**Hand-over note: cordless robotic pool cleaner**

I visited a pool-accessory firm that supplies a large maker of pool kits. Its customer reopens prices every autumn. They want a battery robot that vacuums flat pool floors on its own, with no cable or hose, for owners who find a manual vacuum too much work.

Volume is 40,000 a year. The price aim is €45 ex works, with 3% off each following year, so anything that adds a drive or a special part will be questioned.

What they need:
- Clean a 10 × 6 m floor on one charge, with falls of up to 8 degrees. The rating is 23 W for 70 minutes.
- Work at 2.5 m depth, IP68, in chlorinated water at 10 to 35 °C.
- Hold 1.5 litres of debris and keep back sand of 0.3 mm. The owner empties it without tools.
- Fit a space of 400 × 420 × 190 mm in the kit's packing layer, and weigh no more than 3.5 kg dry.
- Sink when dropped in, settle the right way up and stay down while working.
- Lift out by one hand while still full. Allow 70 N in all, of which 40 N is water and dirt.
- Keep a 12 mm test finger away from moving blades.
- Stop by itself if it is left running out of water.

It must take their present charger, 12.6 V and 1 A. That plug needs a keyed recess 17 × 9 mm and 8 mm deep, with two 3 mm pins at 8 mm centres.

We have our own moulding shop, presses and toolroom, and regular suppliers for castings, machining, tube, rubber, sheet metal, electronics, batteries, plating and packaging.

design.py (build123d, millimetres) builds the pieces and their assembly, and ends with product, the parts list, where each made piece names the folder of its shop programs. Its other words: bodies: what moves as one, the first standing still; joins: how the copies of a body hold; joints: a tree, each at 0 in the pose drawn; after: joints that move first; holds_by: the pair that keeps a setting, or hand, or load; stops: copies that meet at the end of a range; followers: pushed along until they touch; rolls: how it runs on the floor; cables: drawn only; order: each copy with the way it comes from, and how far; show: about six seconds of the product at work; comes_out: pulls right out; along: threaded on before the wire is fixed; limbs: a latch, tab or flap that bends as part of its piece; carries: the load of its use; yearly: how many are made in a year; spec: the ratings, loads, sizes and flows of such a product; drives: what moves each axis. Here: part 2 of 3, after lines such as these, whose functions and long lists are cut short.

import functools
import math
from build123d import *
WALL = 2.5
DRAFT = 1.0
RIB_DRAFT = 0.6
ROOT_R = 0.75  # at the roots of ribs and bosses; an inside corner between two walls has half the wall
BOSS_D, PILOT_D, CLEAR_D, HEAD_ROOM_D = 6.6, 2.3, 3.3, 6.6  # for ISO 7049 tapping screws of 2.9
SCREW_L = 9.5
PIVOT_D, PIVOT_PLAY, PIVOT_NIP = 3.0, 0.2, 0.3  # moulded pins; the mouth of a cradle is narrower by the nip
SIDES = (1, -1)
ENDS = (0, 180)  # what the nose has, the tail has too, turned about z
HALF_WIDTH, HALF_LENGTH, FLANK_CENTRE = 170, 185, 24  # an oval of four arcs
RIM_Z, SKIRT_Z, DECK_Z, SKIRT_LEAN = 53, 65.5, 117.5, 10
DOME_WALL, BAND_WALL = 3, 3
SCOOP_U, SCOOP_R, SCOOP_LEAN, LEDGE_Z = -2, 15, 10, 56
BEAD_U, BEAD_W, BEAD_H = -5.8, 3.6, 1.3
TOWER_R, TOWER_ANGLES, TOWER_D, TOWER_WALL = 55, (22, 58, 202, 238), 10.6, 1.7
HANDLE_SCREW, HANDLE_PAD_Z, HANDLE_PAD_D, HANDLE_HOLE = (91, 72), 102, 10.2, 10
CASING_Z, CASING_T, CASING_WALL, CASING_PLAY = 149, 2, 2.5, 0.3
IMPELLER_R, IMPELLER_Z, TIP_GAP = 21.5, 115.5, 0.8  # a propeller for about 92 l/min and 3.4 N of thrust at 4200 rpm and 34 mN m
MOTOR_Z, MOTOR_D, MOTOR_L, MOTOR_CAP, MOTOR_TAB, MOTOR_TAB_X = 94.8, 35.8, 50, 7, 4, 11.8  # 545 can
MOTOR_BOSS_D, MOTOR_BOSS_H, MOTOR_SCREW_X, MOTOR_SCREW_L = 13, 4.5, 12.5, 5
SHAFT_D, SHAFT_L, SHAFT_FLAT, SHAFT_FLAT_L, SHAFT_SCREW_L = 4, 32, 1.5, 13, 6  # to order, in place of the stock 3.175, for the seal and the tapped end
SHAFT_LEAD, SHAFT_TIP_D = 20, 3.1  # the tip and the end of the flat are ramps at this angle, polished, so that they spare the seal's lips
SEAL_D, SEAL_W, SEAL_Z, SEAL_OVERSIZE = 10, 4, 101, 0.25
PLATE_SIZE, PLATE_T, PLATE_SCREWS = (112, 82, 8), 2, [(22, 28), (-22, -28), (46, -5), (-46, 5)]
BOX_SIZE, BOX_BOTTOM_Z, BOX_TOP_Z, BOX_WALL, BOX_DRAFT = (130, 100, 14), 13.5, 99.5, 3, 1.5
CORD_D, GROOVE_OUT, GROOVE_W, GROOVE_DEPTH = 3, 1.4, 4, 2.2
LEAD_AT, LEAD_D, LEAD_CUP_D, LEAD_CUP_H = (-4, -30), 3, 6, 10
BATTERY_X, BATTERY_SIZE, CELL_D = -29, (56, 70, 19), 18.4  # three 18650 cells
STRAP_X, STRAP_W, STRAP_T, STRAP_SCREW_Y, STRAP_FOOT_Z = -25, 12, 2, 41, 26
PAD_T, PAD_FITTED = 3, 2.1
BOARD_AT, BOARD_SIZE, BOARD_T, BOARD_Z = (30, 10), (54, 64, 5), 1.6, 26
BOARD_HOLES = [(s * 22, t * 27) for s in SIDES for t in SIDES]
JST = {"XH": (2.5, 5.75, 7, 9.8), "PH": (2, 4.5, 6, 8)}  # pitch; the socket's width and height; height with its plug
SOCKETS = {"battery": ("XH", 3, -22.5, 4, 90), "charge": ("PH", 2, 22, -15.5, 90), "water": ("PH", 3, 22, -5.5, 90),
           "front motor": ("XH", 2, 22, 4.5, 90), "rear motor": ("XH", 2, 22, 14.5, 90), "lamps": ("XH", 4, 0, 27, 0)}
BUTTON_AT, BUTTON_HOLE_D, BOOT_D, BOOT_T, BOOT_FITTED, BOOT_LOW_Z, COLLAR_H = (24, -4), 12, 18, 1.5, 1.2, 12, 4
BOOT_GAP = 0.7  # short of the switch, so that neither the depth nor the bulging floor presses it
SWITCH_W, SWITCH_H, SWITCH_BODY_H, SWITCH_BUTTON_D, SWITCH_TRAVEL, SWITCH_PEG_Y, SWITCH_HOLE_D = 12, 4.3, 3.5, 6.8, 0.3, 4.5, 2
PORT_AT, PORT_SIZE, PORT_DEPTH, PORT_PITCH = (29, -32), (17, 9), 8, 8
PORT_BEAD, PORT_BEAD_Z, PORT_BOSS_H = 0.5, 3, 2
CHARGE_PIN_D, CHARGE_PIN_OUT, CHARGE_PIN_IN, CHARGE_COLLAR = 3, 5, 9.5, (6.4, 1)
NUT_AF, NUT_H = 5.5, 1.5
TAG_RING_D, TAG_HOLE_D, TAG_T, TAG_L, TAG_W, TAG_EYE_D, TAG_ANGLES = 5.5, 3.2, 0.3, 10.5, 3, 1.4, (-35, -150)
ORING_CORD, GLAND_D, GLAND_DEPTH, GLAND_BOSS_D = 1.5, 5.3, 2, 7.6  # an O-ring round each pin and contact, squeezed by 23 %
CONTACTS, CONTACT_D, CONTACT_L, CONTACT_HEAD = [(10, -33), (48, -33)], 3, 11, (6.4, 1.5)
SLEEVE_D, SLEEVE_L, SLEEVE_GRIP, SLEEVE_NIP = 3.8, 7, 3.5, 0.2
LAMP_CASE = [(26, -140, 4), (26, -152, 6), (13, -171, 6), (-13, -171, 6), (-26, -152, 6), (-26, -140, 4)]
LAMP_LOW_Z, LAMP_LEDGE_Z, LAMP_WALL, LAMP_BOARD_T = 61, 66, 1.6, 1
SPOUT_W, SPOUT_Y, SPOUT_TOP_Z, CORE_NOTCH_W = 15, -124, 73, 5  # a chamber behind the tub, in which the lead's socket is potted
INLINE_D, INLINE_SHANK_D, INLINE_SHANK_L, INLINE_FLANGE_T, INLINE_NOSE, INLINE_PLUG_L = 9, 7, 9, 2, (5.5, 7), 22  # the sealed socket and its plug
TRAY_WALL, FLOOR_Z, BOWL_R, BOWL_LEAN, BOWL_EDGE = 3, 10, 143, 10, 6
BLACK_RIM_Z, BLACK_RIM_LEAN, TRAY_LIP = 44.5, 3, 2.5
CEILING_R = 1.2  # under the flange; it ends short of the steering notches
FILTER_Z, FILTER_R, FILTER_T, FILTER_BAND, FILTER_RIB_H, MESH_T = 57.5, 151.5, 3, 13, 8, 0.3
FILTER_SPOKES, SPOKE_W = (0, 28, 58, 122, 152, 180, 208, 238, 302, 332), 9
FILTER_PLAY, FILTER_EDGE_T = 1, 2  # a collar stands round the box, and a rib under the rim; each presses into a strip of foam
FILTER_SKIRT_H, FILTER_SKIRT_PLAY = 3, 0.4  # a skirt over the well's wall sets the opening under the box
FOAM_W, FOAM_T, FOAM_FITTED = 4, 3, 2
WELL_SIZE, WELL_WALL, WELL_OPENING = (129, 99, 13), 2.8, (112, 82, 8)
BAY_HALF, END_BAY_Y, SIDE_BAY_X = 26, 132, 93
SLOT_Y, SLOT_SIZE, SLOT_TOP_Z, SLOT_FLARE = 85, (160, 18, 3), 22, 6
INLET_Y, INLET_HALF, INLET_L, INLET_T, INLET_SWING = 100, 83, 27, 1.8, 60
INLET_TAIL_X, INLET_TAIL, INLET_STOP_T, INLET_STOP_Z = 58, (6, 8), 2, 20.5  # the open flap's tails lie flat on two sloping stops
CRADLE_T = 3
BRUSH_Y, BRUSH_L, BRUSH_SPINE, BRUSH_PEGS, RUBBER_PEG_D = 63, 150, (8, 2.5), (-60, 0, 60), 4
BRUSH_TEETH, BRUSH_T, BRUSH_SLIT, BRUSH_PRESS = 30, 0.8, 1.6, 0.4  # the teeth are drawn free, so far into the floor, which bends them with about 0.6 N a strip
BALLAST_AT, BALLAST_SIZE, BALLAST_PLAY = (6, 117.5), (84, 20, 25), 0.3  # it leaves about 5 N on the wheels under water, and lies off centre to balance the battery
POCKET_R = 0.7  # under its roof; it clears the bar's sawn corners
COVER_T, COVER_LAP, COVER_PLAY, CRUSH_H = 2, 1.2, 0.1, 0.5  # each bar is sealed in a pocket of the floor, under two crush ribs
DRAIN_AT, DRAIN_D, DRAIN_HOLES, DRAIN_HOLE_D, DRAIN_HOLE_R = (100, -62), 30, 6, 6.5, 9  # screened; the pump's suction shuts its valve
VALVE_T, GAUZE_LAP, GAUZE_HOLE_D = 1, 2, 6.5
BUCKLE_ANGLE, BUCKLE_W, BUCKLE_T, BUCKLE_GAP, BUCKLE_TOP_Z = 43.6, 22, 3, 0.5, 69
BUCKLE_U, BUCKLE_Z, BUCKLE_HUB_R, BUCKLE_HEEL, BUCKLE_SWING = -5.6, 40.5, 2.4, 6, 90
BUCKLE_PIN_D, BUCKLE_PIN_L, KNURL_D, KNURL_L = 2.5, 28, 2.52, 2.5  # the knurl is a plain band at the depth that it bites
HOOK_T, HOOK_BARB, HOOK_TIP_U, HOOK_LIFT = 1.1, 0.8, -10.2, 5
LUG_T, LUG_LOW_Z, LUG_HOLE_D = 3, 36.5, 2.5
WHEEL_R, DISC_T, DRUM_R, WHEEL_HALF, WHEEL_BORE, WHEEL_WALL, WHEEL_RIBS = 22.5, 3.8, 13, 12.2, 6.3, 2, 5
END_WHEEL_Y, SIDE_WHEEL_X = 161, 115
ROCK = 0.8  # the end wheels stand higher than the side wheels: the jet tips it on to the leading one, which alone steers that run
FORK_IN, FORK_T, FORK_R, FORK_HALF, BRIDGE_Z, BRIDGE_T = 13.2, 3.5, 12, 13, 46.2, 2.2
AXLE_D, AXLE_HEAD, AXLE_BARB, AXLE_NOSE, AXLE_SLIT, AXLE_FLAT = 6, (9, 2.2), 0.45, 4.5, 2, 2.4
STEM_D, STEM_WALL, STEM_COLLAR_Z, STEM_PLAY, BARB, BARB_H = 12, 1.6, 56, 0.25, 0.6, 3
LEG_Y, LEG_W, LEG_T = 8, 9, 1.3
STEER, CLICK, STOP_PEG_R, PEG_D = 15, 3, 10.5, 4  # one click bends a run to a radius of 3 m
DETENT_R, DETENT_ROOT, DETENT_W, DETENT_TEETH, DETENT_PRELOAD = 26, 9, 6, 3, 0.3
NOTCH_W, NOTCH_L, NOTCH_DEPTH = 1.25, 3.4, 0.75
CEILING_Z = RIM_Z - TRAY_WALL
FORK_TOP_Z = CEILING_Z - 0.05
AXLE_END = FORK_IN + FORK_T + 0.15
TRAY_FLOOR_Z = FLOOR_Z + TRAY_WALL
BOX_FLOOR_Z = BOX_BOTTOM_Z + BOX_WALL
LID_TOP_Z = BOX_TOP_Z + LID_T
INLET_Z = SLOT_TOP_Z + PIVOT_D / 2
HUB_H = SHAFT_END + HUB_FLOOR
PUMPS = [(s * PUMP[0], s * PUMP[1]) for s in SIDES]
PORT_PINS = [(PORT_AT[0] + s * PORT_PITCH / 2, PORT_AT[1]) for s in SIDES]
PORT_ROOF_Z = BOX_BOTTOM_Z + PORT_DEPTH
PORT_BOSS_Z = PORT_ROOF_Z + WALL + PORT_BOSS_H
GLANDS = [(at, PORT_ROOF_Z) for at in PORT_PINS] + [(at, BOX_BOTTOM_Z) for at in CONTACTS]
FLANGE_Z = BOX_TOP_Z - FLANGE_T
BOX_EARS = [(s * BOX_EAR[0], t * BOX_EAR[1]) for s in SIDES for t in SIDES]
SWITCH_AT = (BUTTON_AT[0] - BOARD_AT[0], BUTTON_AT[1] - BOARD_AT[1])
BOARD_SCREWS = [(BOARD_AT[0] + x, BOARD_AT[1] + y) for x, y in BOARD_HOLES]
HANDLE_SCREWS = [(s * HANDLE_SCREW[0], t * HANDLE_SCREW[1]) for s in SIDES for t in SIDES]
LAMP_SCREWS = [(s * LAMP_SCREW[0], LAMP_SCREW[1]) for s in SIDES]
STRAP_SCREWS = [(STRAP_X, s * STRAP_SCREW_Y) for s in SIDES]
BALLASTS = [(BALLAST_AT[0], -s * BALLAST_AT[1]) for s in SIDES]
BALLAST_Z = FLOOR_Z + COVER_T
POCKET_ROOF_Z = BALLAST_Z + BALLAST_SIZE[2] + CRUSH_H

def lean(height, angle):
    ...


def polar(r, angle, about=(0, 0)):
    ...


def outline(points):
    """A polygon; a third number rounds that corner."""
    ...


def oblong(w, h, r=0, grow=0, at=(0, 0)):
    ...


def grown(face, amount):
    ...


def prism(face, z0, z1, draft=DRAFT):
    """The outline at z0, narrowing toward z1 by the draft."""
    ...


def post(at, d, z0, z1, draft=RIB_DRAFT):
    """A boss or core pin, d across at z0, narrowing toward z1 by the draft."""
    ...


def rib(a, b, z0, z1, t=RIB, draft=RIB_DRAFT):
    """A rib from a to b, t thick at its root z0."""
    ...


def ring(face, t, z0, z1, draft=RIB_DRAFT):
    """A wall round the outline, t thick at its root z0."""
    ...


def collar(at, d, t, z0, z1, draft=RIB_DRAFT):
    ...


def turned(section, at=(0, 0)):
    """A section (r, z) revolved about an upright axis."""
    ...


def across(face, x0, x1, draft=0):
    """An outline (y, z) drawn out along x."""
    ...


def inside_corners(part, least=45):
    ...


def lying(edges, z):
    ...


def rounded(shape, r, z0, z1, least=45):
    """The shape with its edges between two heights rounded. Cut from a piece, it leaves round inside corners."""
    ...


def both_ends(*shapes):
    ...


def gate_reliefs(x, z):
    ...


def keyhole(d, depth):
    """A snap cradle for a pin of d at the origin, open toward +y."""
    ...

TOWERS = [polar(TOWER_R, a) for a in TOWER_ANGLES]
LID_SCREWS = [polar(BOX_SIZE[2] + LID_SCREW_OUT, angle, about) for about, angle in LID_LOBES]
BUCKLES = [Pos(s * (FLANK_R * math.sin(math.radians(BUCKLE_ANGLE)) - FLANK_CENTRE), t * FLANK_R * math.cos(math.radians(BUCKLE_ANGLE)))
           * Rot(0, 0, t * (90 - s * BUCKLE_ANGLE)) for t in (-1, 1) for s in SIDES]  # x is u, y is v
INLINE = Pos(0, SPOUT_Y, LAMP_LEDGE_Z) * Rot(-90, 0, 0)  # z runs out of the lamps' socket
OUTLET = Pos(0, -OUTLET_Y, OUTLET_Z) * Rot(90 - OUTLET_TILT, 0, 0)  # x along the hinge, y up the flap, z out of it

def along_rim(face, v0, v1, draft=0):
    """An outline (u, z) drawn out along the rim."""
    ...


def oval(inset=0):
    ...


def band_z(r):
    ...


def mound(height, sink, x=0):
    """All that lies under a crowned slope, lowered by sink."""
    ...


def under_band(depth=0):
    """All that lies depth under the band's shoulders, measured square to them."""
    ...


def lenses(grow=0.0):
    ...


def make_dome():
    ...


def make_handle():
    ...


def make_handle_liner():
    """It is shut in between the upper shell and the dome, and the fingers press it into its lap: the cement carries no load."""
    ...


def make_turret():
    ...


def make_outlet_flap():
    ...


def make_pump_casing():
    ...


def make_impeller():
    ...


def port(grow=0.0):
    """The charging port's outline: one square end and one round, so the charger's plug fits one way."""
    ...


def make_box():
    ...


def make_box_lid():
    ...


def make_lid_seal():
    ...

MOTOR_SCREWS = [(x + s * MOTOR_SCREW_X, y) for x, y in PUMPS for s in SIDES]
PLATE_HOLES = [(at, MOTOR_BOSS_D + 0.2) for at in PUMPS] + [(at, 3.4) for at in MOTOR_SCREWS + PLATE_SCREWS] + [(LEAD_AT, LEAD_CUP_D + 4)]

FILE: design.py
def make_motor_plate():
    with BuildPart() as plate:
        with BuildSketch():
            RectangleRounded(*PLATE_SIZE)
            for at, d in PLATE_HOLES:
                with Locations(at):
                    Circle(d / 2, mode=Mode.SUBTRACT)
        extrude(amount=PLATE_T)
    return plate.part


def strap_section(out):
    inner, top = BATTERY_SIZE[1] / 2 + 0.4 + out, BOX_FLOOR_Z + BATTERY_SIZE[2] + PAD_FITTED + out
    end, foot = STRAP_SCREW_Y + 3.4, STRAP_FOOT_Z + out
    half = [(end, STRAP_FOOT_Z - 1), (end, foot), (inner + 0.65, foot), (inner, top, 0.6 + out)]
    return outline(half + [(-p[0], *p[1:]) for p in half[::-1]])


def make_battery_strap():
    with BuildPart() as strap:
        add(across(strap_section(STRAP_T), -STRAP_W / 2, STRAP_W / 2))
        add(across(strap_section(0), -STRAP_W, STRAP_W), mode=Mode.SUBTRACT)
        add(prism(oblong(STRAP_W, 2 * STRAP_SCREW_Y + 10), STRAP_FOOT_Z, STRAP_FOOT_Z + 20, DRAFT), mode=Mode.INTERSECT)
        with Locations(*[(0, y, STRAP_FOOT_Z + STRAP_T) for _, y in STRAP_SCREWS]):
            Hole(CLEAR_D / 2)
    return strap.part


PAD_SIZE = (STRAP_W - 1, BATTERY_SIZE[1] - 10, 1)


def make_battery_pad():
    with BuildPart() as pad:
        with BuildSketch():
            RectangleRounded(*PAD_SIZE)
        extrude(amount=PAD_T)
    return pad.part


def make_button_boot():
    tip, r = BOARD_Z - SWITCH_H - BOOT_GAP - BOX_FLOOR_Z, BUTTON_HOLE_D / 2 - 0.2
    low = BOOT_LOW_Z - BOX_FLOOR_Z
    with BuildPart() as boot:
        with BuildSketch(Plane.XZ):
            add(outline([(0, low), (r - 0.3, low, 2), (r, 0), (BOOT_D / 2, 0), (BOOT_D / 2, BOOT_T), (r - 1, BOOT_T), (r - 1.3, low + 1.2, 1), (2.2, low + 1.2), (1.9, tip), (0, tip)]))
        revolve(axis=Axis.Z)
    return boot.part


def make_boot_ring():
    r = BOOT_D / 2 + 0.1
    with BuildPart() as clamp:
        with BuildSketch(Plane.XZ):
            add(outline([(r - 2.6, BOOT_FITTED), (r - 0.3, BOOT_FITTED), (r, BOOT_FITTED + 0.4), (r, COLLAR_H), (r + 1.8, COLLAR_H), (r + 1.8, COLLAR_H + 1.2), (r - 2.3, COLLAR_H + 1.2)]))
        revolve(axis=Axis.Z)
    return clamp.part


def make_port_plug():
    with BuildPart() as plug:
        add(prism(port(-0.05), 0, PORT_DEPTH - CHARGE_COLLAR[1] - 0.5, 2))
        add([prism(port(PORT_BEAD), PORT_BEAD_Z, PORT_BEAD_Z + s * 1.5, 26) for s in SIDES])  # the sealing bead
        with BuildSketch():
            add(port(2))
            with Locations((0, PORT_SIZE[1] / 2 + 3)):
                SlotOverall(10, 7, rotation=90)  # pull tab
        extrude(amount=-2)
        add([post((s * PORT_PITCH / 2, 0), CHARGE_PIN_D + 0.2, PORT_DEPTH, PORT_DEPTH - CHARGE_PIN_OUT - 1.6, 0) for s in SIDES], mode=Mode.SUBTRACT)
    return plug.part


def charge_pin_profile():
    r, (d, t) = CHARGE_PIN_D / 2, CHARGE_COLLAR
    return [(0, -t - CHARGE_PIN_OUT), (r - 0.3, -t - CHARGE_PIN_OUT), (r, 0.3 - t - CHARGE_PIN_OUT), (r, -t), (d / 2, -t), (d / 2, 0), (r, 0), (r, CHARGE_PIN_IN - 0.3), (r - 0.3, CHARGE_PIN_IN), (0, CHARGE_PIN_IN)]


def contact_profile():
    r, (d, t) = CONTACT_D / 2, CONTACT_HEAD
    return [(0, -t), (d / 2 - 0.6, -t), (d / 2, 0.6 - t), (d / 2, 0), (r, 0), (r, CONTACT_L - 0.4), (r - 0.4, CONTACT_L), (0, CONTACT_L)]


def make_charging_pin():
    with BuildPart() as pin:
        with BuildSketch(Plane.XZ):
            add(outline(charge_pin_profile()))
        revolve(axis=Axis.Z)
    return pin.part


def make_water_contact():
    with BuildPart() as contact:
        with BuildSketch(Plane.XZ):
            add(outline(contact_profile()))
        revolve(axis=Axis.Z)
    return contact.part


def make_control_board():
    with BuildPart() as board:
        with BuildSketch():
            RectangleRounded(*BOARD_SIZE)
            with Locations(*BOARD_HOLES):
                Circle(1.6, mode=Mode.SUBTRACT)
            with Locations(*[(SWITCH_AT[0], SWITCH_AT[1] + s * SWITCH_PEG_Y) for s in SIDES]):
                Circle(SWITCH_HOLE_D / 2, mode=Mode.SUBTRACT)
        extrude(amount=BOARD_T)
    return board.part


# ================================================================ lamps
def lamp_outline(inset):
    return grown(outline(LAMP_CASE), -inset)


def make_lamp_window():
    with BuildPart() as window:
        add(prism(outline(LAMP_CASE), LAMP_LEDGE_Z, DECK_Z - 25))
        add(under_band(BAND_WALL + 0.2), mode=Mode.INTERSECT)
        add([lens & mound(band_z, 0.8) for lens in lenses()])
        add(prism(outline(LAMP_CASE), LAMP_LEDGE_Z, LAMP_LOW_Z))
        add([spout(z) for z in (LAMP_LOW_Z, SPOUT_TOP_Z)])
        fillet([e for e in inside_corners(window.part) if (e @ 0.5).Y > LAMP_CASE[0][1] - 1], LAMP_WALL / 2)
        add([prism(outline([(s * 24, y + 5), (x + s * 4, y + 4, 3.5), (x + s * 4, y - 4, 3.5), (s * 24, y - 5)]), LAMP_LEDGE_Z, LAMP_LEDGE_Z + 2, 0) for s, (x, y) in zip(SIDES, LAMP_SCREWS)])
        tub = prism(lamp_outline(LAMP_WALL + 0.7), LAMP_LEDGE_Z, DECK_Z - 25) & under_band(BAND_WALL + 1.4)
        add(rounded(tub, LAMP_WALL / 2, LAMP_LEDGE_Z + 1, DECK_Z), mode=Mode.SUBTRACT)
        add(prism(lamp_outline(LAMP_WALL), LAMP_LEDGE_Z, LAMP_LOW_Z, -DRAFT), mode=Mode.SUBTRACT)
        add([spout_room(), core_notch(), socket_hole()], mode=Mode.SUBTRACT)
        with Locations(*[(*at, LAMP_LEDGE_Z + 2) for at in LAMP_SCREWS]):
            Hole(CLEAR_D / 2, 2)
    return window.part


def spout(z):
    """The outside of the socket's chamber, from the parting to z."""
    back = LAMP_CASE[0][1] - 1
    return prism(outline([(SPOUT_W / 2, back), (SPOUT_W / 2, SPOUT_Y, 2), (-SPOUT_W / 2, SPOUT_Y, 2), (-SPOUT_W / 2, back)]), LAMP_LEDGE_Z, z)


def spout_room():
    back, end = LAMP_CASE[0][1], SPOUT_Y - LAMP_WALL
    roof_z = SPOUT_TOP_Z - LAMP_WALL
    return rounded(prism(oblong(SPOUT_W - 2 * LAMP_WALL, end - back, 1, at=(0, (back + end) / 2)), LAMP_LOW_Z, roof_z), ROOT_R, roof_z, roof_z)


def core_notch():
    """The socket's four cores pass here to the board, inside the resin."""
    return prism(oblong(CORE_NOTCH_W, 2 * LAMP_WALL + 2, at=(0, LAMP_CASE[0][1])), LAMP_LOW_Z, LAMP_LEDGE_Z - LAMP_BOARD_T, 2)


def socket_hole(depth=LAMP_WALL + 0.5, out=0.0):
    return INLINE * post((0, 0), INLINE_SHANK_D, out, -depth, 0)


def make_lamp_board():
    with BuildPart() as board:
        with BuildSketch():
            add(lamp_outline(LAMP_WALL + 0.15))
        extrude(amount=LAMP_BOARD_T)
    return board.part


def make_lamp_potting():
    top = LAMP_LEDGE_Z - LAMP_BOARD_T
    with BuildPart() as resin:
        add(prism(lamp_outline(LAMP_WALL), LAMP_LEDGE_Z, LAMP_LOW_Z, -DRAFT) & post((0, 0), 400, LAMP_LOW_Z, top, 0))
        add([core_notch(), spout_room()])
        add(socket_hole(INLINE_SHANK_L), mode=Mode.SUBTRACT)
    return resin.part


def make_lead_potting():
    with BuildPart() as resin:
        add(post((0, 0), LEAD_CUP_D, 0, -LEAD_CUP_H, -1))
        Hole(LEAD_D / 2)
    return resin.part


# ================================================================ tray and what it carries
def bowl(inset=0.0, top=RIM_Z):
    z, r = FLOOR_Z + inset, BOWL_R - inset + lean(inset, BOWL_LEAN)
    return turned([(0, z), (r, z, BOWL_EDGE - inset), (r + lean(top - z, BOWL_LEAN), top), (0, top)])


def bays(out=0.0):
    """The four wheel pockets, open below and outward."""
    reach = BOWL_R + 10
    end = oblong(2 * BAY_HALF, 40, 6, out, (0, -END_BAY_Y - 20))
    side = oblong(reach + 8 - SIDE_BAY_X, 2 * BAY_HALF, 6, out, ((reach + 8 + SIDE_BAY_X) / 2, 0))
    return both_ends(*[prism(face, CEILING_Z + out, FLOOR_Z - 1, -1.5) for face in (end, side)])


def slots(out=0.0):
    return both_ends(prism(oblong(*SLOT_SIZE, out, (0, -SLOT_Y)), SLOT_TOP_Z, FLOOR_Z + (out > 0), -SLOT_FLARE))


def pocket(at, out=0.0):
    """A ballast bar's pocket, open below."""
    roof_z = POCKET_ROOF_Z + out
    return rounded(prism(oblong(*BALLAST_SIZE[:2], 0.5, BALLAST_PLAY + out, at), roof_z, FLOOR_Z - 1, -RIB_DRAFT), POCKET_R + out, roof_z, roof_z)


def cover_outline(grow=0.0, at=(0, 0)):
    return oblong(*BALLAST_SIZE[:2], 0.5, BALLAST_PLAY + lean(POCKET_ROOF_Z - BALLAST_Z, RIB_DRAFT) + COVER_LAP + grow, at)


def inlet_stop(x):
    """A rib on the slot's wall. The tail of the open flap lies flat on its slope, so it cannot wedge."""
    foot, under = (-SLOT_Y - SLOT_SIZE[1] / 2 - WALL + 0.5, TRAY_FLOOR_Z), polar(PIVOT_D / 2, INLET_SWING - 90, (-INLET_Y, INLET_Z))
    slope = [(under[0] - lean(under[1] - z, 90 - INLET_SWING), z) for z in (INLET_STOP_Z, TRAY_FLOOR_Z)]
    side = outline([foot, (foot[0], INLET_STOP_Z), *slope])
    return across(side, x - INLET_STOP_T, x + INLET_STOP_T) & prism(oblong(INLET_STOP_T, 40, at=(x, -INLET_Y)), TRAY_FLOOR_Z, INLET_Z, RIB_DRAFT)


def detent_tooth(click, tip_z, length):
    """A tooth or notch of the steering detent, so many clicks round from straight ahead."""
    section = outline([(0, tip_z), (-NOTCH_W / 2, tip_z - NOTCH_DEPTH), (NOTCH_W / 2, tip_z - NOTCH_DEPTH)])
    ends = prism(oblong(length, 2 * NOTCH_W, at=(DETENT_R, 0)), tip_z - NOTCH_DEPTH, tip_z + 1, 5)
    return Rot(0, 0, 90 + click * CLICK) * (across(section, DETENT_R - length, DETENT_R + length) & ends)


def rubber_peg(at=(0, 0)):
    """It is pulled through the tray's floor, and its barb holds behind it."""
    r = RUBBER_PEG_D / 2 - 0.05
    return turned([(0, 0), (r, 0), (r, TRAY_WALL), (r + 0.8, TRAY_WALL), (r + 0.8, TRAY_WALL + 0.5), (r - 0.7, TRAY_WALL + 3.5), (0, TRAY_WALL + 3.5)], at)


def stop_groove():
    """The arc in which an end fork's peg runs; its ends stop the fork."""
    with BuildSketch() as groove:
        SlotArc(Edge.make_circle(STOP_PEG_R, start_angle=-90 - STEER + 0.5, end_angle=-90 + STEER - 0.5), PEG_D + 0.2)
    return groove.face()


def lug():
    side = outline([(-0.5, BLACK_RIM_Z), (-1.6, LUG_LOW_Z, 1), (2 * BUCKLE_U + 1.8, LUG_LOW_Z, 1), (2 * BUCKLE_U - 1, CEILING_Z), (-1.5, CEILING_Z)])
    v = BUCKLE_W / 2 + 0.4
    with BuildPart() as pair:
        for s in SIDES:
            add(along_rim(side, s * (v - 1), s * (v + LUG_T + 1)) & prism(oblong(40, LUG_T, at=(0, s * (v + LUG_T / 2 - 0.1))), CEILING_Z, LUG_LOW_Z, RIB_DRAFT))
    return pair.part


def dirt_room():
    return bowl(TRAY_WALL) - bays(TRAY_WALL) - [pocket(at, WALL) for at in BALLASTS]


def tray_moulding():
    floor = TRAY_FLOOR_Z
    with BuildPart() as tray:
        # rim and flange
        add(prism(oval(), RIM_Z, BLACK_RIM_Z, BLACK_RIM_LEAN))
        add(prism(oval(-BUCKLE_U - BUCKLE_HUB_R - 0.15), CEILING_Z, BLACK_RIM_Z, -DRAFT), mode=Mode.SUBTRACT)
        add(bowl())
        add(bays(), mode=Mode.SUBTRACT)
        add([place * lug() for place in BUCKLES])
        fillet(lying(inside_corners(tray.part), CEILING_Z), CEILING_R)
        add(rounded(dirt_room(), TRAY_WALL / 2, floor, CEILING_Z - 1), mode=Mode.SUBTRACT)
        lip = prism(oval(DOME_WALL + 0.4), RIM_Z, RIM_Z + TRAY_LIP, SKIRT_LEAN + 3) - prism(oval(DOME_WALL + 2.6), RIM_Z, RIM_Z + TRAY_LIP, -DRAFT)
        add(lip - [place * post((SCOOP_U, 0), 2 * (SCOOP_R + DOME_WALL + 1), RIM_Z, RIM_Z + 4, 0) for place in BUCKLES])
        add(gate_reliefs(HALF_WIDTH, RIM_Z), mode=Mode.SUBTRACT)
        # the well that the sealed box stands in; the filter lies on its wall
        add(ring(oblong(*WELL_SIZE), WELL_WALL, floor, FILTER_Z))
        add(prism(oblong(*WELL_OPENING), floor, FLOOR_Z, -3), mode=Mode.SUBTRACT)
        # inlet slots, with cradles and stops for their flaps
        add(slots(WALL))
        fillet(lying(inside_corners(tray.part), floor), TRAY_WALL / 2)
        add(both_ends(*[inlet_stop(s * INLET_TAIL_X) for s in SIDES]))
        add(slots(), mode=Mode.SUBTRACT)
        for s in SIDES:
            x = s * (INLET_HALF + 0.4 + CRADLE_T / 2)
            cradle = prism(oblong(CRADLE_T, PIVOT_D + 3.6, at=(x, -INLET_Y)), floor, INLET_Z + 3.5, RIB_DRAFT)
            add(both_ends(cradle - across(Pos(-INLET_Y, INLET_Z) * keyhole(PIVOT_D, 3.5), x - 3, x + 3)))
        # pockets for the ballast, each with a rebate for its cover
        for x, y in BALLASTS:
            add([pocket((x, y)), prism(cover_outline(COVER_PLAY, (x, y)), BALLAST_Z, FLOOR_Z, -DRAFT)], mode=Mode.SUBTRACT)
            add([rib((x + s * BALLAST_SIZE[0] / 3, y - 4), (x + s * BALLAST_SIZE[0] / 3, y + 4), POCKET_ROOF_Z, POCKET_ROOF_Z - CRUSH_H, 1, 30) for s in SIDES])
        # holes for the rubber pegs, and the drains
        add(both_ends(*[post(at, RUBBER_PEG_D, FLOOR_Z, floor, 0) for at in [(x, -BRUSH_Y) for x in BRUSH_PEGS] + [DRAIN_AT]]), mode=Mode.SUBTRACT)
        add(both_ends(*[post(polar(DRAIN_HOLE_R, k * 360 / DRAIN_HOLES, DRAIN_AT), DRAIN_HOLE_D, floor, FLOOR_Z, -DRAFT) for k in range(DRAIN_HOLES)]), mode=Mode.SUBTRACT)
        # end forks: a collar for the stem, a groove for the stop peg, an arc of notches for the detent
        stem = (0, -END_WHEEL_Y)
        add(both_ends(post(stem, STEM_D + 4, RIM_Z, STEM_COLLAR_Z)))
        last = STEER // CLICK + DETENT_TEETH // 2
        notches = [Pos(*stem) * detent_tooth(k, CEILING_Z + NOTCH_DEPTH, NOTCH_L) for k in range(-last, last + 1)]
        add(both_ends(post(stem, STEM_D + STEM_PLAY, CEILING_Z, STEM_COLLAR_Z, 0), post(stem, STEM_D + 1.6, CEILING_Z, CEILING_Z + 1, 45),
                      Pos(*stem) * prism(stop_groove(), CEILING_Z, CEILING_Z + 1.6, 0), *notches), mode=Mode.SUBTRACT)
        # side forks: two slots for the snap legs and a hole for the peg
        legs = [prism(oblong(LEG_W + 0.4, LEG_T + 1.1, at=(SIDE_WHEEL_X, s * (LEG_Y - 0.45))), CEILING_Z, RIM_Z, 0) for s in SIDES]
        add(both_ends(*legs, post((SIDE_WHEEL_X + LEG_Y, 0), PEG_D + 0.2, CEILING_Z, RIM_Z, 0)), mode=Mode.SUBTRACT)
    return tray.part


def make_tray():
    with BuildPart() as tray:
        add(tray_moulding())
        with Locations(*[place * Pos(BUCKLE_U, 0, BUCKLE_Z) for place in BUCKLES]):
            Cylinder(LUG_HOLE_D / 2, BUCKLE_PIN_L + 2, rotation=(90, 0, 0), mode=Mode.SUBTRACT)  # drilled through both lugs
    return tray.part


def buckle_section():
    inner, outer, r = BUCKLE_GAP, BUCKLE_GAP + BUCKLE_T, BUCKLE_HUB_R
    under, bead = LEDGE_Z + BEAD_H, BEAD_U - BEAD_W / 2
    top, knee = BUCKLE_TOP_Z, BUCKLE_TOP_Z - 5.5
    return outline([(BUCKLE_U - BUCKLE_HEEL, BUCKLE_Z + r), (BUCKLE_U - BUCKLE_HEEL, BUCKLE_Z), (BUCKLE_U - r, BUCKLE_Z - 0.2), (BUCKLE_U - r + 0.4, BUCKLE_Z - r, 1.2), (BUCKLE_U + r - 0.4, BUCKLE_Z - r, 1.2),  # heel and hub
                    (BUCKLE_U + r + 0.3, BUCKLE_Z - 0.6), (outer, BUCKLE_Z + 0.3, 4), (outer, knee, 7), (-0.6, top + 0.8, 0.9), (-2.6, top - 0.6, 0.6), (inner, knee - 0.7, 4),  # back and finger lip
                    (inner, under + HOOK_T + 0.4, 0.6), (HOOK_TIP_U, under + HOOK_T, 0.4), (HOOK_TIP_U, under + 0.3), (bead - 1.1, under - HOOK_BARB, 0.3), (bead - 0.2, under), (inner, under, 0.4),  # hook
                    (inner, BUCKLE_Z + r + 0.5, 1.5), (BUCKLE_U + r, BUCKLE_Z + r)])


def make_buckle():
    with BuildPart() as buckle:
        for s in SIDES:
            add(along_rim(buckle_section(), 0, s * BUCKLE_W / 2, RIB_DRAFT))
        add([Plane.XZ * post((BUCKLE_U, BUCKLE_Z), BUCKLE_PIN_D + PIVOT_PLAY, 0, s * BUCKLE_W / 2, -RIB_DRAFT) for s in SIDES], mode=Mode.SUBTRACT)
    return buckle.part


def make_inlet_flap():
    r = PIVOT_D / 2
    with BuildPart() as flap:
        with BuildSketch(Plane.XY.offset(-r)):
            add(outline([(-INLET_HALF, 0), (INLET_HALF, 0), (INLET_HALF, INLET_L, 3), (-INLET_HALF, INLET_L, 3)]))
            with Locations(*[(s * INLET_TAIL_X, -INLET_TAIL[1] / 2) for s in SIDES]):
                Rectangle(*INLET_TAIL)
        extrude(amount=INLET_T)
        Cylinder(r, 2 * (INLET_HALF + CRADLE_T + 1), rotation=(0, 90, 0))
        add(ring(oblong(2 * INLET_HALF - 10, INLET_L - 12, 2, at=(0, INLET_L / 2 + 1)), 1.2, INLET_T - r, INLET_T - r + 2.5, 2))
    return flap.part

def make_brush_strip():
    (w, t), reach = BRUSH_SPINE, FLOOR_Z + BRUSH_PRESS
    with BuildPart() as brush:
        with Locations((0, 0, -t / 2)):
            Box(BRUSH_L, w, t)
        with BuildSketch(Plane.XZ):
            with Locations((0, -reach / 2)), GridLocations(BRUSH_L / BRUSH_TEETH, 0, BRUSH_TEETH, 1):
                Rectangle(BRUSH_L / BRUSH_TEETH - BRUSH_SLIT, reach)
        extrude(amount=BRUSH_T / 2, both=True)
        add([rubber_peg((x, 0)) for x in BRUSH_PEGS])
    return brush.part


def make_drain_valve():
    with BuildPart() as valve:
        Cylinder(DRAIN_D / 2, VALVE_T, align=(Align.CENTER, Align.CENTER, Align.MAX))
        add(rubber_peg())
    return valve.part


def make_drain_gauze():
    with BuildPart() as gauze:
        with BuildSketch():
            Circle(DRAIN_D / 2 + GAUZE_LAP)
            Circle(GAUZE_HOLE_D / 2, mode=Mode.SUBTRACT)
        extrude(amount=MESH_T)
    return gauze.part


def make_ballast():
    with BuildPart() as bar:
        Box(*BALLAST_SIZE, align=(Align.CENTER, Align.CENTER, Align.MIN))
    return bar.part


def make_ballast_cover():
    """Drawn as welded, without the ridge that melts"""
    with BuildPart() as cover:
        add(prism(cover_outline(), 0, COVER_T))
    return cover.part


FILTER_GROW = FILTER_PLAY - lean(BOX_TOP_Z - FILTER_Z - FILTER_T, BOX_DRAFT)
FILTER_HOLE = (BOX_SIZE[0] + 2 * FILTER_GROW, BOX_SIZE[1] + 2 * FILTER_GROW, BOX_SIZE[2] + FILTER_GROW)
MESH_R, MESH_INSET = FILTER_R - 5, 6


def make_filter_mesh():
    with BuildPart() as mesh:
        with BuildSketch():
            Circle(MESH_R)
            add(oblong(*FILTER_HOLE, MESH_INSET), mode=Mode.SUBTRACT)
        extrude(amount=MESH_T)
    return mesh.part


def make_filter_frame():
    with BuildPart() as frame:
        with BuildSketch():
            Circle(FILTER_R)
            Circle(FILTER_R - FILTER_BAND, mode=Mode.SUBTRACT)
            add(oblong(*FILTER_HOLE, FILTER_BAND))
            for angle in FILTER_SPOKES + (90, 270):
                Rectangle(FILTER_R - 1, SPOKE_W, rotation=angle, align=(Align.MIN, Align.CENTER))
        extrude(amount=FILTER_T)
        # stiffening ribs on the spokes, and the collar round the box, by which it is lifted out
        top = FLANGE_Z - FOAM_FITTED - FILTER_Z
        add([rib(polar(40, a), polar(FILTER_R - FILTER_BAND - 1, a), FILTER_T, FILTER_T + FILTER_RIB_H, 1.8, DRAFT) for a in FILTER_SPOKES])
        add(prism(oblong(*FILTER_HOLE, FILTER_EDGE_T + lean(top - FILTER_T, BOX_DRAFT)), top, FILTER_T, -RIB_DRAFT))
        add(prism(oblong(*FILTER_HOLE, -lean(FILTER_T, BOX_DRAFT)), 0, top, -BOX_DRAFT), mode=Mode.SUBTRACT)
        # underneath: the rib that seals the rim, and the skirt over the well's wall
        add(collar((0, 0), 2 * (FILTER_R - FILTER_EDGE_T), FILTER_EDGE_T, 0, RIM_Z + FOAM_FITTED - FILTER_Z, DRAFT))
        add(ring(oblong(*WELL_SIZE, WELL_WALL - lean(FILTER_Z - TRAY_FLOOR_Z, RIB_DRAFT) + FILTER_SKIRT_PLAY), 1.8, 0, -FILTER_SKIRT_H, 5))
        add(make_filter_mesh(), mode=Mode.SUBTRACT)
    return frame.part


def make_rim_seal():
    with BuildPart() as strip:
        with BuildSketch():
            Circle(FILTER_R + (FOAM_W - FILTER_EDGE_T) / 2)
            Circle(FILTER_R - (FOAM_W + FILTER_EDGE_T) / 2, mode=Mode.SUBTRACT)
        extrude(amount=FOAM_T)
    return strip.part


def make_collar_seal():
    with BuildPart() as strip:
        with BuildSketch():
            add(oblong(*BOX_SIZE, FOAM_W))
            add(oblong(*BOX_SIZE), mode=Mode.SUBTRACT)
        extrude(amount=FOAM_T)
    return strip.part


# ================================================================ wheels and forks; z is the height over the floor
def make_wheel():
    disc, web, hub = WHEEL_HALF - DISC_T, WHEEL_HALF - WHEEL_WALL, WHEEL_BORE / 2 + WHEEL_WALL
    with BuildPart() as wheel:
        with BuildSketch(Plane.XZ):
            add(outline([(WHEEL_BORE / 2, 0), (WHEEL_BORE / 2 + 0.13, WHEEL_HALF + 0.7), (hub, WHEEL_HALF + 0.7), (hub + 0.3, WHEEL_HALF), (WHEEL_R, WHEEL_HALF, 1.7), (WHEEL_R, disc, 1.7),
                         (DRUM_R + 0.2, disc), (DRUM_R - 0.1, -WHEEL_HALF), (DRUM_R - WHEEL_WALL + 0.2, -WHEEL_HALF), (DRUM_R - WHEEL_WALL - 0.1, web),
                         (hub + 0.1, web), (hub - 0.2, -WHEEL_HALF - 0.7), (WHEEL_BORE / 2 + 0.13, -WHEEL_HALF - 0.7)]))
        revolve(axis=Axis.Z)
        with PolarLocations(0, WHEEL_RIBS):
            add(rib((hub - 1, 0), (DRUM_R - 1, 0), web, 1 - WHEEL_HALF))
        fillet(inside_corners(wheel.part, 75), ROOT_R)
    return wheel.part


def make_axle_pin():
    r, end, (d, t) = AXLE_D / 2, AXLE_END, AXLE_HEAD
    with BuildPart() as pin:
        with BuildSketch():
            add(outline([(end + t, 0), (end + t, d / 2, 0.6), (end, d / 2), (end, r), (-end, r), (-end - 0.1, r + AXLE_BARB), (-end - 1, r + AXLE_BARB), (-end - AXLE_NOSE, r - 0.6), (-end - AXLE_NOSE, 0)]))
        revolve(axis=Axis.X)
        # flats on the barb, which springs in only across the slit
        add([prism(oblong(2 * AXLE_NOSE, d, at=(-end - AXLE_NOSE + 0.3, 0)), s * AXLE_FLAT, s * d, 0) for s in SIDES], mode=Mode.SUBTRACT)
        for x0, x1 in ((-end - AXLE_NOSE - 2, -7), (-4.5, end - 0.5)):
            add([prism(oblong(x1 - x0, AXLE_SLIT, AXLE_SLIT / 2 - 0.1, at=((x0 + x1) / 2, 0)), 0, s * d / 2, -DRAFT) for s in SIDES], mode=Mode.SUBTRACT)
    return pin.part


def fork_body(rise):
    """Two cheeks, whose tops bear on the tray, and the bridge between them; axle and bridge lie higher by rise."""
    top, axle = BRIDGE_Z + BRIDGE_T + rise, (0, WHEEL_R + rise)
    with BuildSketch() as side:
        with BuildLine():
            ThreePointArc(polar(FORK_R, -3, axle), polar(FORK_R, -90, axle), polar(FORK_R, 183, axle))
            Polyline(polar(FORK_R, 183, axle), (-FORK_HALF, top), (FORK_HALF, top), polar(FORK_R, -3, axle))
        make_face()
    with BuildPart() as fork:
        for s in SIDES:
            blade = prism(oblong(FORK_T + 0.4, 3 * FORK_HALF, at=(s * (FORK_IN + FORK_T / 2), 0)), top, 0, RIB_DRAFT)
            add(across(side.face(), s * (FORK_IN - 1), s * (FORK_IN + FORK_T + 1)) & blade)
            add(prism(oblong(FORK_T - 1, 2 * FORK_HALF - 1, 0.5, at=(s * (FORK_IN + FORK_T / 2), 0)), top, FORK_TOP_Z, 3))
        add(prism(oblong(2 * FORK_IN + 1, 2 * FORK_HALF - 0.6), top, top - BRIDGE_T))
        with Locations((0, *axle)):
            Cylinder(AXLE_D / 2 + 0.05, 50, rotation=(0, 90, 0), mode=Mode.SUBTRACT)
    return fork.part


def snap_leg(y, catch_z, t, w, barb, rise=0.0):
    """A leg on the bridge with its outer face at y, and a barb that catches at catch_z."""
    root = BRIDGE_Z + BRIDGE_T + rise
    return across(outline([(y - t - 0.35, root), (y, root), (y, catch_z), (y + barb, catch_z), (y + barb, catch_z + 0.4), (y - 0.4, catch_z + BARB_H), (y - t + 0.1, catch_z + BARB_H)]), -w / 2, w / 2) \
        & prism(oblong(w, 4 * y), root, catch_z + BARB_H, RIB_DRAFT)


def barb_window(y, top, w, barb):
    """The window under a barb, through which the mould forms its catch."""
    return across(outline([(y - 0.5, BRIDGE_Z - 1), (y - 0.05, top), (y + barb + 0.3, top), (y + barb + 1, BRIDGE_Z - 1)]), -w, w) & prism(oblong(w + 0.3, 4 * y), top, BRIDGE_Z - 1, -3)


END_LEG = (STEM_D / 2 - 0.3, STEM_COLLAR_Z + 0.05, STEM_WALL, 4, 1.15)
SIDE_LEG = (LEG_Y + LEG_T / 2, RIM_Z + 0.1, LEG_T, LEG_W, BARB)


def make_end_fork():
    root, (y, catch_z, t, w, barb) = BRIDGE_Z + BRIDGE_T + ROCK, END_LEG
    with BuildPart() as fork:
        add(fork_body(ROCK))
        # a split stem: two stiff shells guide it, two legs hold it in
        add(collar((0, 0), STEM_D - 2 * STEM_WALL, STEM_WALL, root, catch_z + 1) - prism(oblong(2 * STEM_D, w + 2.4), root, catch_z + 2, -RIB_DRAFT))
        add(both_ends(Rot(0, 0, 90) * snap_leg(*END_LEG, ROCK) & post((0, 0), STEM_D + STEM_PLAY + 2 * BARB, root, catch_z + BARB_H + 1, 0)))
        add(both_ends(Rot(0, 0, 90) * barb_window(y, catch_z, w, barb)), mode=Mode.SUBTRACT)
        add(post((0, -STOP_PEG_R), PEG_D, root, CEILING_Z + 1.3, 0))
        # a sprung tongue with teeth that click into the tray's notches; it is drawn free, and presses by its preload
        half, end, pad_z = DETENT_W / 2, DETENT_R + NOTCH_L / 2, CEILING_Z + DETENT_PRELOAD
        add(prism(outline([(-half, DETENT_ROOT), (half, DETENT_ROOT), (half, end, 1), (-half, end, 1)]), root - BRIDGE_T, root, 0))
        add([prism(oblong(1.5, 6, at=(s * (half + 0.75), DETENT_ROOT + 2)), root - BRIDGE_T, root, 0) for s in SIDES], mode=Mode.SUBTRACT)
        add(prism(oblong(DETENT_W - 1.2, NOTCH_L - 0.3, at=(0, DETENT_R)), root, pad_z, 3))
        add([detent_tooth(k - DETENT_TEETH // 2, pad_z + NOTCH_DEPTH, NOTCH_L - 0.7) for k in range(DETENT_TEETH)])
    return fork.part


def make_side_fork():
    y, catch_z, t, w, barb = SIDE_LEG
    with BuildPart() as fork:
        add(fork_body(0))
        add(both_ends(snap_leg(*SIDE_LEG)))
        add(both_ends(barb_window(y, catch_z, w, barb)), mode=Mode.SUBTRACT)
        add(post((LEG_Y, 0), PEG_D, BRIDGE_Z + BRIDGE_T, RIM_Z, 1))
    return fork.part


# ================================================================ bought parts
def make_motor():
    top = Align.CENTER, Align.CENTER, Align.MAX
    with BuildPart() as motor:
        Cylinder(MOTOR_D / 2, MOTOR_L - MOTOR_CAP, align=top)
        fillet(motor.faces().sort_by(Axis.Z)[-1].edges(), 0.9)
        Cylinder(MOTOR_D / 2 - 0.5, MOTOR_L, align=top)
        add(post((0, 0), MOTOR_BOSS_D, -MOTOR_L - 3, MOTOR_BOSS_H, 0))
        with Locations(*[(s * MOTOR_TAB_X, 0, -MOTOR_L) for s in SIDES]):
            Box(0.5, 3.6, MOTOR_TAB, align=top)
        with Locations(*[(s * MOTOR_SCREW_X, 0, 0) for s in SIDES]):
            Hole(1.5, 4)
        with Locations((0, 0, MOTOR_BOSS_H)):
            Hole(SHAFT_D / 2 + 0.02, MOTOR_BOSS_H + MOTOR_L - 2)
    return motor.part


def make_motor_shaft():
    r, low, flat_z = SHAFT_D / 2, 2.1 - MOTOR_L, SHAFT_L - SHAFT_FLAT_L
    with BuildPart() as shaft:
        add(turned([(0, low), (r, low), (r, SHAFT_L - lean(r - SHAFT_TIP_D / 2, 90 - SHAFT_LEAD)), (SHAFT_TIP_D / 2, SHAFT_L), (0, SHAFT_L)]))
        with BuildSketch(Plane.XZ):
            add(outline([(SHAFT_FLAT, SHAFT_L), (SHAFT_FLAT, flat_z), (SHAFT_FLAT + 1, flat_z - lean(1, 90 - SHAFT_LEAD)), (SHAFT_FLAT + 1, SHAFT_L)]))
        extrude(amount=r, both=True, mode=Mode.SUBTRACT)
        with Locations((0, 0, SHAFT_L)):
            Hole(1, SHAFT_SCREW_L)
    return shaft.part


def make_shaft_seal():
    r, out = SHAFT_D / 2, (SEAL_D + SEAL_OVERSIZE) / 2
    with BuildPart() as seal:
        with BuildSketch(Plane.XZ):
            add(outline([(r, 0), (out, 0), (out, SEAL_W), (out - 0.9, SEAL_W), (out - 0.9, 1.2), (r + 1.2, 1.2), (r + 1.2, SEAL_W - 0.4), (r, SEAL_W - 0.4), (r, SEAL_W - 1.2), (r + 0.4, 1.6), (r, 0.6)]))
        revolve(axis=Axis.Z)
    return seal.part


def make_battery():
    w, length, h = BATTERY_SIZE
    with BuildPart() as pack:
        with BuildSketch(Plane.XZ):
            with Locations((0, h / 2)):
                RectangleRounded(w, h, CELL_D / 2)
        extrude(amount=length / 2, both=True)
    return pack.part


def make_desiccant():
    with BuildPart() as bag:
        Box(18, 30, 5, align=(Align.CENTER, Align.CENTER, Align.MIN))
        fillet(bag.edges(), 2)
    return bag.part


def make_contact_sleeve():
    with BuildPart() as sleeve:
        add([post((0, 0), SLEEVE_D, 0, SLEEVE_GRIP + 1, 0), post((0, 0), SLEEVE_D / 2, 0, SLEEVE_L, 0)])
        add([post((0, 0), CONTACT_D - SLEEVE_NIP, 0, SLEEVE_GRIP, 0), prism(oblong(0.6, SLEEVE_D + 1), 0, SLEEVE_GRIP, 0)], mode=Mode.SUBTRACT)
    return sleeve.part


def make_o_ring():
    with BuildPart() as o_ring:
        Torus((CONTACT_D + ORING_CORD) / 2, ORING_CORD / 2)
    return o_ring.part


def make_nut():
    with BuildPart() as nut:
        with BuildSketch():
            RegularPolygon(NUT_AF / 2, 6, major_radius=False)
            Circle(CHARGE_PIN_D / 2, mode=Mode.SUBTRACT)
        extrude(amount=NUT_H)
    return nut.part


def make_solder_tag():
    with BuildPart() as tag:
        with BuildSketch():
            Circle(TAG_RING_D / 2)
            SlotCenterPoint((TAG_L / 2, 0), (TAG_L, 0), TAG_W)
            Circle(TAG_HOLE_D / 2, mode=Mode.SUBTRACT)
            with Locations((TAG_L, 0)):
                Circle(TAG_EYE_D / 2, mode=Mode.SUBTRACT)
        extrude(amount=TAG_T)
    return tag.part


def make_lead_socket():
    d, length = INLINE_NOSE
    with BuildPart() as socket:
        add([post((0, 0), INLINE_SHANK_D, 0, -INLINE_SHANK_L, 0), post((0, 0), INLINE_D, 0, INLINE_FLANGE_T, 0)])
        add(post((0, 0), d, INLINE_FLANGE_T, INLINE_FLANGE_T - length, 0) - prism(oblong(1, 1, at=(0, d / 2)), INLINE_FLANGE_T, INLINE_FLANGE_T - length, 0), mode=Mode.SUBTRACT)  # keyed
    return socket.part


def make_lead_plug():
    d, length = INLINE_NOSE
    with BuildPart() as plug:
        add(turned([(0, -length), (d / 2 - 0.3, -length), (d / 2 + 0.01, 0.8 - length), (d / 2 + 0.01, 0), (INLINE_D / 2, 0), (INLINE_D / 2, INLINE_PLUG_L / 2), (LEAD_D / 2 + 1, INLINE_PLUG_L), (0, INLINE_PLUG_L)]))
        add(prism(oblong(1.2, 1.2, at=(0, d / 2)), 0, -length, 0), mode=Mode.SUBTRACT)
    return plug.part


def make_socket(series, pins):
    pitch, w, h, _ = JST[series]
    length = (pins + 1) * pitch - 0.1
    with BuildPart() as socket:
        add(prism(oblong(length, w), 0, h, 0))
        add([prism(oblong(length - 1.7, w - 1.7), 2, h, 0), prism(oblong(1.2, 2, at=(0, w / 2)), 2, h, 0)], mode=Mode.SUBTRACT)
    return socket.part


def make_plug(series, pins):
    pitch, w, _, top = JST[series]
    length = (pins + 1) * pitch - 0.1
    with BuildPart() as plug:
        add(prism(oblong(length - 1.68, w - 1.68), 2, top - 0.8, 0))
        add(prism(oblong(length - 0.2, w - 1.2), top - 0.8, top, 0))
        add(prism(oblong(1, 1.4, at=(0, w / 2 - 0.8)), 2, top - 0.8, 0))  # key
    return plug.part


def make_switch():
    with BuildPart() as switch:
        Box(SWITCH_W, SWITCH_W, SWITCH_BODY_H, align=(Align.CENTER, Align.CENTER, Align.MIN))
        with Locations((0, 0, SWITCH_BODY_H)):
            Hole(SWITCH_BUTTON_D / 2 + 0.05, 0.8 + SWITCH_TRAVEL)
        add([post((0, s * SWITCH_PEG_Y), SWITCH_HOLE_D - 0.3, 0, -1.2, 0) for s in SIDES])
    return switch.part


def make_switch_button():
    with BuildPart() as button:
        add(post((0, 0), SWITCH_BUTTON_D, SWITCH_BODY_H - 0.8, SWITCH_H, 0))
    return button.part


def make_screw(d, length, head_d, head_h, point):
    with BuildPart() as screw:
        with BuildSketch(Plane.XZ):
            add(outline([(0, -length), (d / 2 - min(point, d / 2 - 0.3), -length), (d / 2, point - length), (d / 2, 0), (head_d / 2, 0), (head_d / 2, head_h, head_h / 2), (0, head_h)]))
        revolve(axis=Axis.Z)
        with BuildSketch(Plane.XY.offset(head_h)):
            Rectangle(d, d / 4)
            Rectangle(d / 4, d)
        extrude(amount=-head_h * 0.6, mode=Mode.SUBTRACT)
    return screw.part


def make_buckle_pin():
    with BuildPart() as dowel:
        Cylinder(BUCKLE_PIN_D / 2, BUCKLE_PIN_L, align=(Align.CENTER, Align.CENTER, Align.MIN))
        chamfer(dowel.edges().group_by(Axis.Z)[-1], 0.25)
        Cylinder(KNURL_D / 2, KNURL_L, align=(Align.CENTER, Align.CENTER, Align.MIN))
    return dowel.part


def make_tapping_screw(length):
    return make_screw(2.9, length, 5.5, 2.4, 2.3)


# ================================================================ places
UP = Rot(180, 0, 0)  # a screw driven from below
TURNS = [Rot(0, 0, a) for a in ENDS]
FORKS = [turn * Pos(0, -END_WHEEL_Y) for turn in TURNS] + [turn * Pos(SIDE_WHEEL_X, 0) for turn in TURNS]
AXLES = [place * Pos(0, 0, WHEEL_R + rise) for place, rise in zip(FORKS, (ROCK, ROCK, 0, 0))]
TAGS = [Pos(*at, PORT_BOSS_Z + NUT_H) * Rot(0, 0, angle) for at, angle in zip(PORT_PINS, TAG_ANGLES)]
BOARD_TOP_Z = BOARD_Z + BOARD_T
SLEEVE_Z = BOX_BOTTOM_Z + CONTACT_L - SLEEVE_GRIP
PLUGS = {name: Pos(BOARD_AT[0] + x, BOARD_AT[1] + y, BOARD_TOP_Z) * Rot(0, 0, angle) for name, (_, _, x, y, angle) in SOCKETS.items()}
MOTOR_PLUGS = [PLUGS["front motor"], PLUGS["rear motor"]]
SCREWS = {"plate": [Pos(*at, MOTOR_Z) * UP for at in PLATE_SCREWS],
          "board": [Pos(*at, BOARD_TOP_Z) for at in BOARD_SCREWS],
          "strap": [Pos(*at, STRAP_FOOT_Z + STRAP_T) for at in STRAP_SCREWS],
          "lid": [Pos(*at, LID_TOP_Z) for at in LID_SCREWS],
          "lamp": [Pos(*at, LAMP_LEDGE_Z) * UP for at in LAMP_SCREWS],
          "handle": [Pos(*at, HANDLE_PAD_Z - WALL) * UP for at in HANDLE_SCREWS],
          "turret": [Pos(*at, CASING_Z - TOWER_WALL) * UP for at in TOWERS],
          "box": [Pos(*at, BOX_TOP_Z) * UP for at in BOX_EARS]}

if __name__ == "__main__":
    handle, liner, outlet_flap, impeller = make_handle(), make_handle_liner(), make_outlet_flap(), make_impeller()
    buckle, inlet_flap, brush, ballast = make_buckle(), make_inlet_flap(), make_brush_strip(), make_ballast()
    end_fork, side_fork, wheel, axle = make_end_fork(), make_side_fork(), make_wheel(), make_axle_pin()
    motor, shaft, shaft_seal, charging_pin, contact = make_motor(), make_motor_shaft(), make_shaft_seal(), make_charging_pin(), make_water_contact()
    cover, drain_valve, drain_gauze = make_ballast_cover(), make_drain_valve(), make_drain_gauze()
    screw, o_ring, nut, tag = make_tapping_screw(SCREW_L), make_o_ring(), make_nut(), make_solder_tag()
    motor_screw, impeller_screw = make_screw(3, MOTOR_SCREW_L, 5.6, 2.4, 0.36), make_screw(2, SHAFT_SCREW_L, 4, 1.6, 0.24)
    socket, plug = ({name: make(*kind[:2]) for name, kind in SOCKETS.items()} for make in (make_socket, make_plug))
    sleeve, buckle_pin = make_contact_sleeve(), make_buckle_pin()
    assembly = Compound(children=[
        make_tray(),  # Tray-1
        make_dome(),  # Dome-1
        *[turn * handle for turn in TURNS],  # Handle
        *[turn * liner for turn in TURNS],  # Handle liner
        make_turret(),  # Turret-1
        *[turn * OUTLET * outlet_flap for turn in TURNS],  # Outlet flap
        make_pump_casing(),  # Pump casing-1
        *[place * buckle for place in BUCKLES],  # Buckle
        *[place * Pos(BUCKLE_U, BUCKLE_PIN_L / 2, BUCKLE_Z) * Rot(90, 0, 0) * buckle_pin for place in BUCKLES],  # Buckle pin
        make_lamp_window(),  # Lamp window-1
        Pos(0, 0, LAMP_LEDGE_Z - LAMP_BOARD_T) * make_lamp_board(),  # Lamp board-1
        make_lamp_potting(),  # Lamp potting-1
        INLINE * make_lead_socket(),  # Lead socket-1
        INLINE * Pos(0, 0, INLINE_FLANGE_T) * make_lead_plug(),  # Lead plug-1
        make_box(),  # Sealed box-1
        make_box_lid(),  # Box lid-1
        Pos(0, 0, BOX_TOP_Z - GROOVE_DEPTH / 2) * make_lid_seal(),  # Lid seal-1
        Pos(*LEAD_AT, BOX_TOP_Z) * make_lead_potting(),  # Lead potting-1
        Pos(0, 0, MOTOR_Z) * make_motor_plate(),  # Motor plate-1
        *[Pos(*at, MOTOR_Z) * motor for at in PUMPS],  # Pump motor
        *[Pos(*at, MOTOR_Z) * shaft for at in PUMPS],  # Pump motor shaft
        *[Pos(*at, SEAL_Z) * shaft_seal for at in PUMPS],  # Shaft seal
        *[Pos(*at, IMPELLER_Z) * impeller for at in PUMPS],  # Impeller
        *[Pos(*at, IMPELLER_Z + HUB_H) * impeller_screw for at in PUMPS],  # Impeller screw
        *[Pos(*at, MOTOR_Z + PLATE_T) * motor_screw for at in MOTOR_SCREWS],  # Motor screw
        Pos(BATTERY_X, 0, BOX_FLOOR_Z) * make_battery(),  # Battery pack-1
        Pos(STRAP_X, 0, BOX_FLOOR_Z + BATTERY_SIZE[2] + PAD_FITTED - PAD_T) * make_battery_pad(),  # Battery pad-1
        Pos(STRAP_X, 0) * make_battery_strap(),  # Battery strap-1
        Pos(STRAP_X - 17, -16, BOX_FLOOR_Z + BATTERY_SIZE[2]) * make_desiccant(),  # Desiccant bag-1
        Pos(*BOARD_AT, BOARD_Z) * make_control_board(),  # Control board-1
        *[place * socket["front motor"] for place in MOTOR_PLUGS],  # Two-pin socket
        *[place * plug["front motor"] for place in MOTOR_PLUGS],  # Two-pin plug
        PLUGS["charge"] * socket["charge"],  # Charge socket-1
        PLUGS["charge"] * plug["charge"],  # Charge plug-1
        PLUGS["water"] * socket["water"],  # Contact socket-1
        PLUGS["water"] * plug["water"],  # Contact plug-1
        PLUGS["battery"] * socket["battery"],  # Battery socket-1
        PLUGS["battery"] * plug["battery"],  # Battery plug-1
        PLUGS["lamps"] * socket["lamps"],  # Lamp socket-1
        PLUGS["lamps"] * plug["lamps"],  # Lamp plug-1
        Pos(*BUTTON_AT, BOARD_Z) * UP * make_switch(),  # Power switch-1
        Pos(*BUTTON_AT, BOARD_Z) * UP * make_switch_button(),  # Power switch button-1
        Pos(*BUTTON_AT, BOX_FLOOR_Z) * make_button_boot(),  # Button boot-1
        Pos(*BUTTON_AT, BOX_FLOOR_Z) * make_boot_ring(),  # Boot ring-1
        *[Pos(*at, PORT_ROOF_Z) * charging_pin for at in PORT_PINS],  # Charging pin
        *[Pos(*at, z + GLAND_DEPTH / 2) * o_ring for at, z in GLANDS],  # O-ring
        *[Pos(*at, z) * nut for z in (PORT_BOSS_Z, PORT_BOSS_Z + NUT_H + TAG_T) for at in PORT_PINS],  # Pin nut
        *[place * tag for place in TAGS],  # Solder tag
        Pos(*PORT_AT, BOX_BOTTOM_Z) * make_port_plug(),  # Port plug-1
        *[Pos(*at, BOX_BOTTOM_Z) * contact for at in CONTACTS],  # Water contact
        *[Pos(*at, SLEEVE_Z) * sleeve for at in CONTACTS],  # Contact sleeve
        Pos(0, 0, FILTER_Z) * make_filter_frame(),  # Filter frame-1
        Pos(0, 0, FILTER_Z) * make_filter_mesh(),  # Filter mesh-1
        Pos(0, 0, RIM_Z) * make_rim_seal(),  # Rim seal-1
        Pos(0, 0, FLANGE_Z - FOAM_T) * make_collar_seal(),  # Collar seal-1
        *[turn * Pos(0, -INLET_Y, INLET_Z) * inlet_flap for turn in TURNS],  # Inlet flap
        *[turn * Pos(0, -BRUSH_Y, FLOOR_Z) * brush for turn in TURNS],  # Brush strip
        *[Pos(*at, BALLAST_Z) * ballast for at in BALLASTS],  # Ballast
        *[Pos(*at, FLOOR_Z) * cover for at in BALLASTS],  # Ballast cover
        *[turn * Pos(*DRAIN_AT, FLOOR_Z) * drain_valve for turn in TURNS],  # Drain valve
        *[turn * Pos(*DRAIN_AT, TRAY_FLOOR_Z) * drain_gauze for turn in TURNS],  # Drain gauze
        *[place * end_fork for place in FORKS[:2]],  # End fork
        *[place * side_fork for place in FORKS[2:]],  # Side fork
        *[place * Rot(0, 90, 0) * wheel for place in AXLES],  # Wheel
        *[place * Rot(90, 0, 0) * axle for place in AXLES],  # Axle pin
        *[place * screw for places in SCREWS.values() for place in places],  # Screw
    ])


# ================================================================ product
def copies(name, count, first=1):
    return [f"{name}-{k}" for k in range(first, first + count)]


def screws(kind):
    before = list(SCREWS)[:list(SCREWS).index(kind)]
    return copies("Screw", len(SCREWS[kind]), 1 + sum(len(SCREWS[k]) for k in before))


def made(name, material, finish, **more):
    return {name: {"folder": name.lower().replace(" ", "_"), "material": material, "finish": finish, **more}}


def bought(name, what, material, finish, grams, **more):
    return {name: {"bought": what, "material": material, "finish": finish, "grams": grams, **more}}


def point(place, x=0, y=0, z=0):
    return [round(v, 3) for v in (place * Pos(x, y, z)).position]


def heading(place, x, y, z):
    return [round(b - a, 5) for a, b in zip(place.position, (place * Pos(x, y, z)).position)]


def hinge(name, on, place, at, axis, **more):
    return {"name": name, "type": "hinge", "on": on, "moves": name, "at": point(place, *at), "axis": heading(place, *axis), **more}


def put(names, way=None, travel=30, **more):
    return {"put": [names] if isinstance(names, str) else names, **({"from": way, "travel": travel} if way else {}), **more}


def wire(finish, *stations, d=1.6):
    return {"d": d, "finish": finish + " plastic", "through": [["top", list(at), list(way)] for at, way in stations]}


def pin(socket, k):
    """Where core k leaves that plug."""
    series, pins = SOCKETS[socket][:2]
    pitch, _, _, top = JST[series]
    return point(PLUGS[socket], (k - (pins - 1) / 2) * pitch, 0, top)


X, Y, Z, BACK_X, BACK_Y, DOWN = [1, 0, 0], [0, 1, 0], [0, 0, 1], [-1, 0, 0], [0, -1, 0], [0, 0, -1]
WHITE, BLACK, GREY = "white plastic", "black plastic", "light grey plastic"
MOTOR = "brushed DC pump motor 545, 12 V, 6400 rpm idle, 25 W, long stainless shaft 4 mm with a flat, suppression capacitors fitted"
SWITCH = "tactile switch 12 x 12 x 4.3, surface mount, 5 N"
ENDS_NAMED = list(zip(("front", "rear"), TURNS, (1, 2)))
WHEELS = ["front wheel", "rear wheel", "right wheel", "left wheel"]
WHEEL_FORKS = ["End fork-1", "End fork-2", "Side fork-1", "Side fork-2"]
LATCHES = [f"buckle {k}" for k in range(1, 5)]
SOCKET_COPIES = copies("Two-pin socket", 2) + ["Charge socket-1", "Contact socket-1", "Battery socket-1", "Lamp socket-1"]
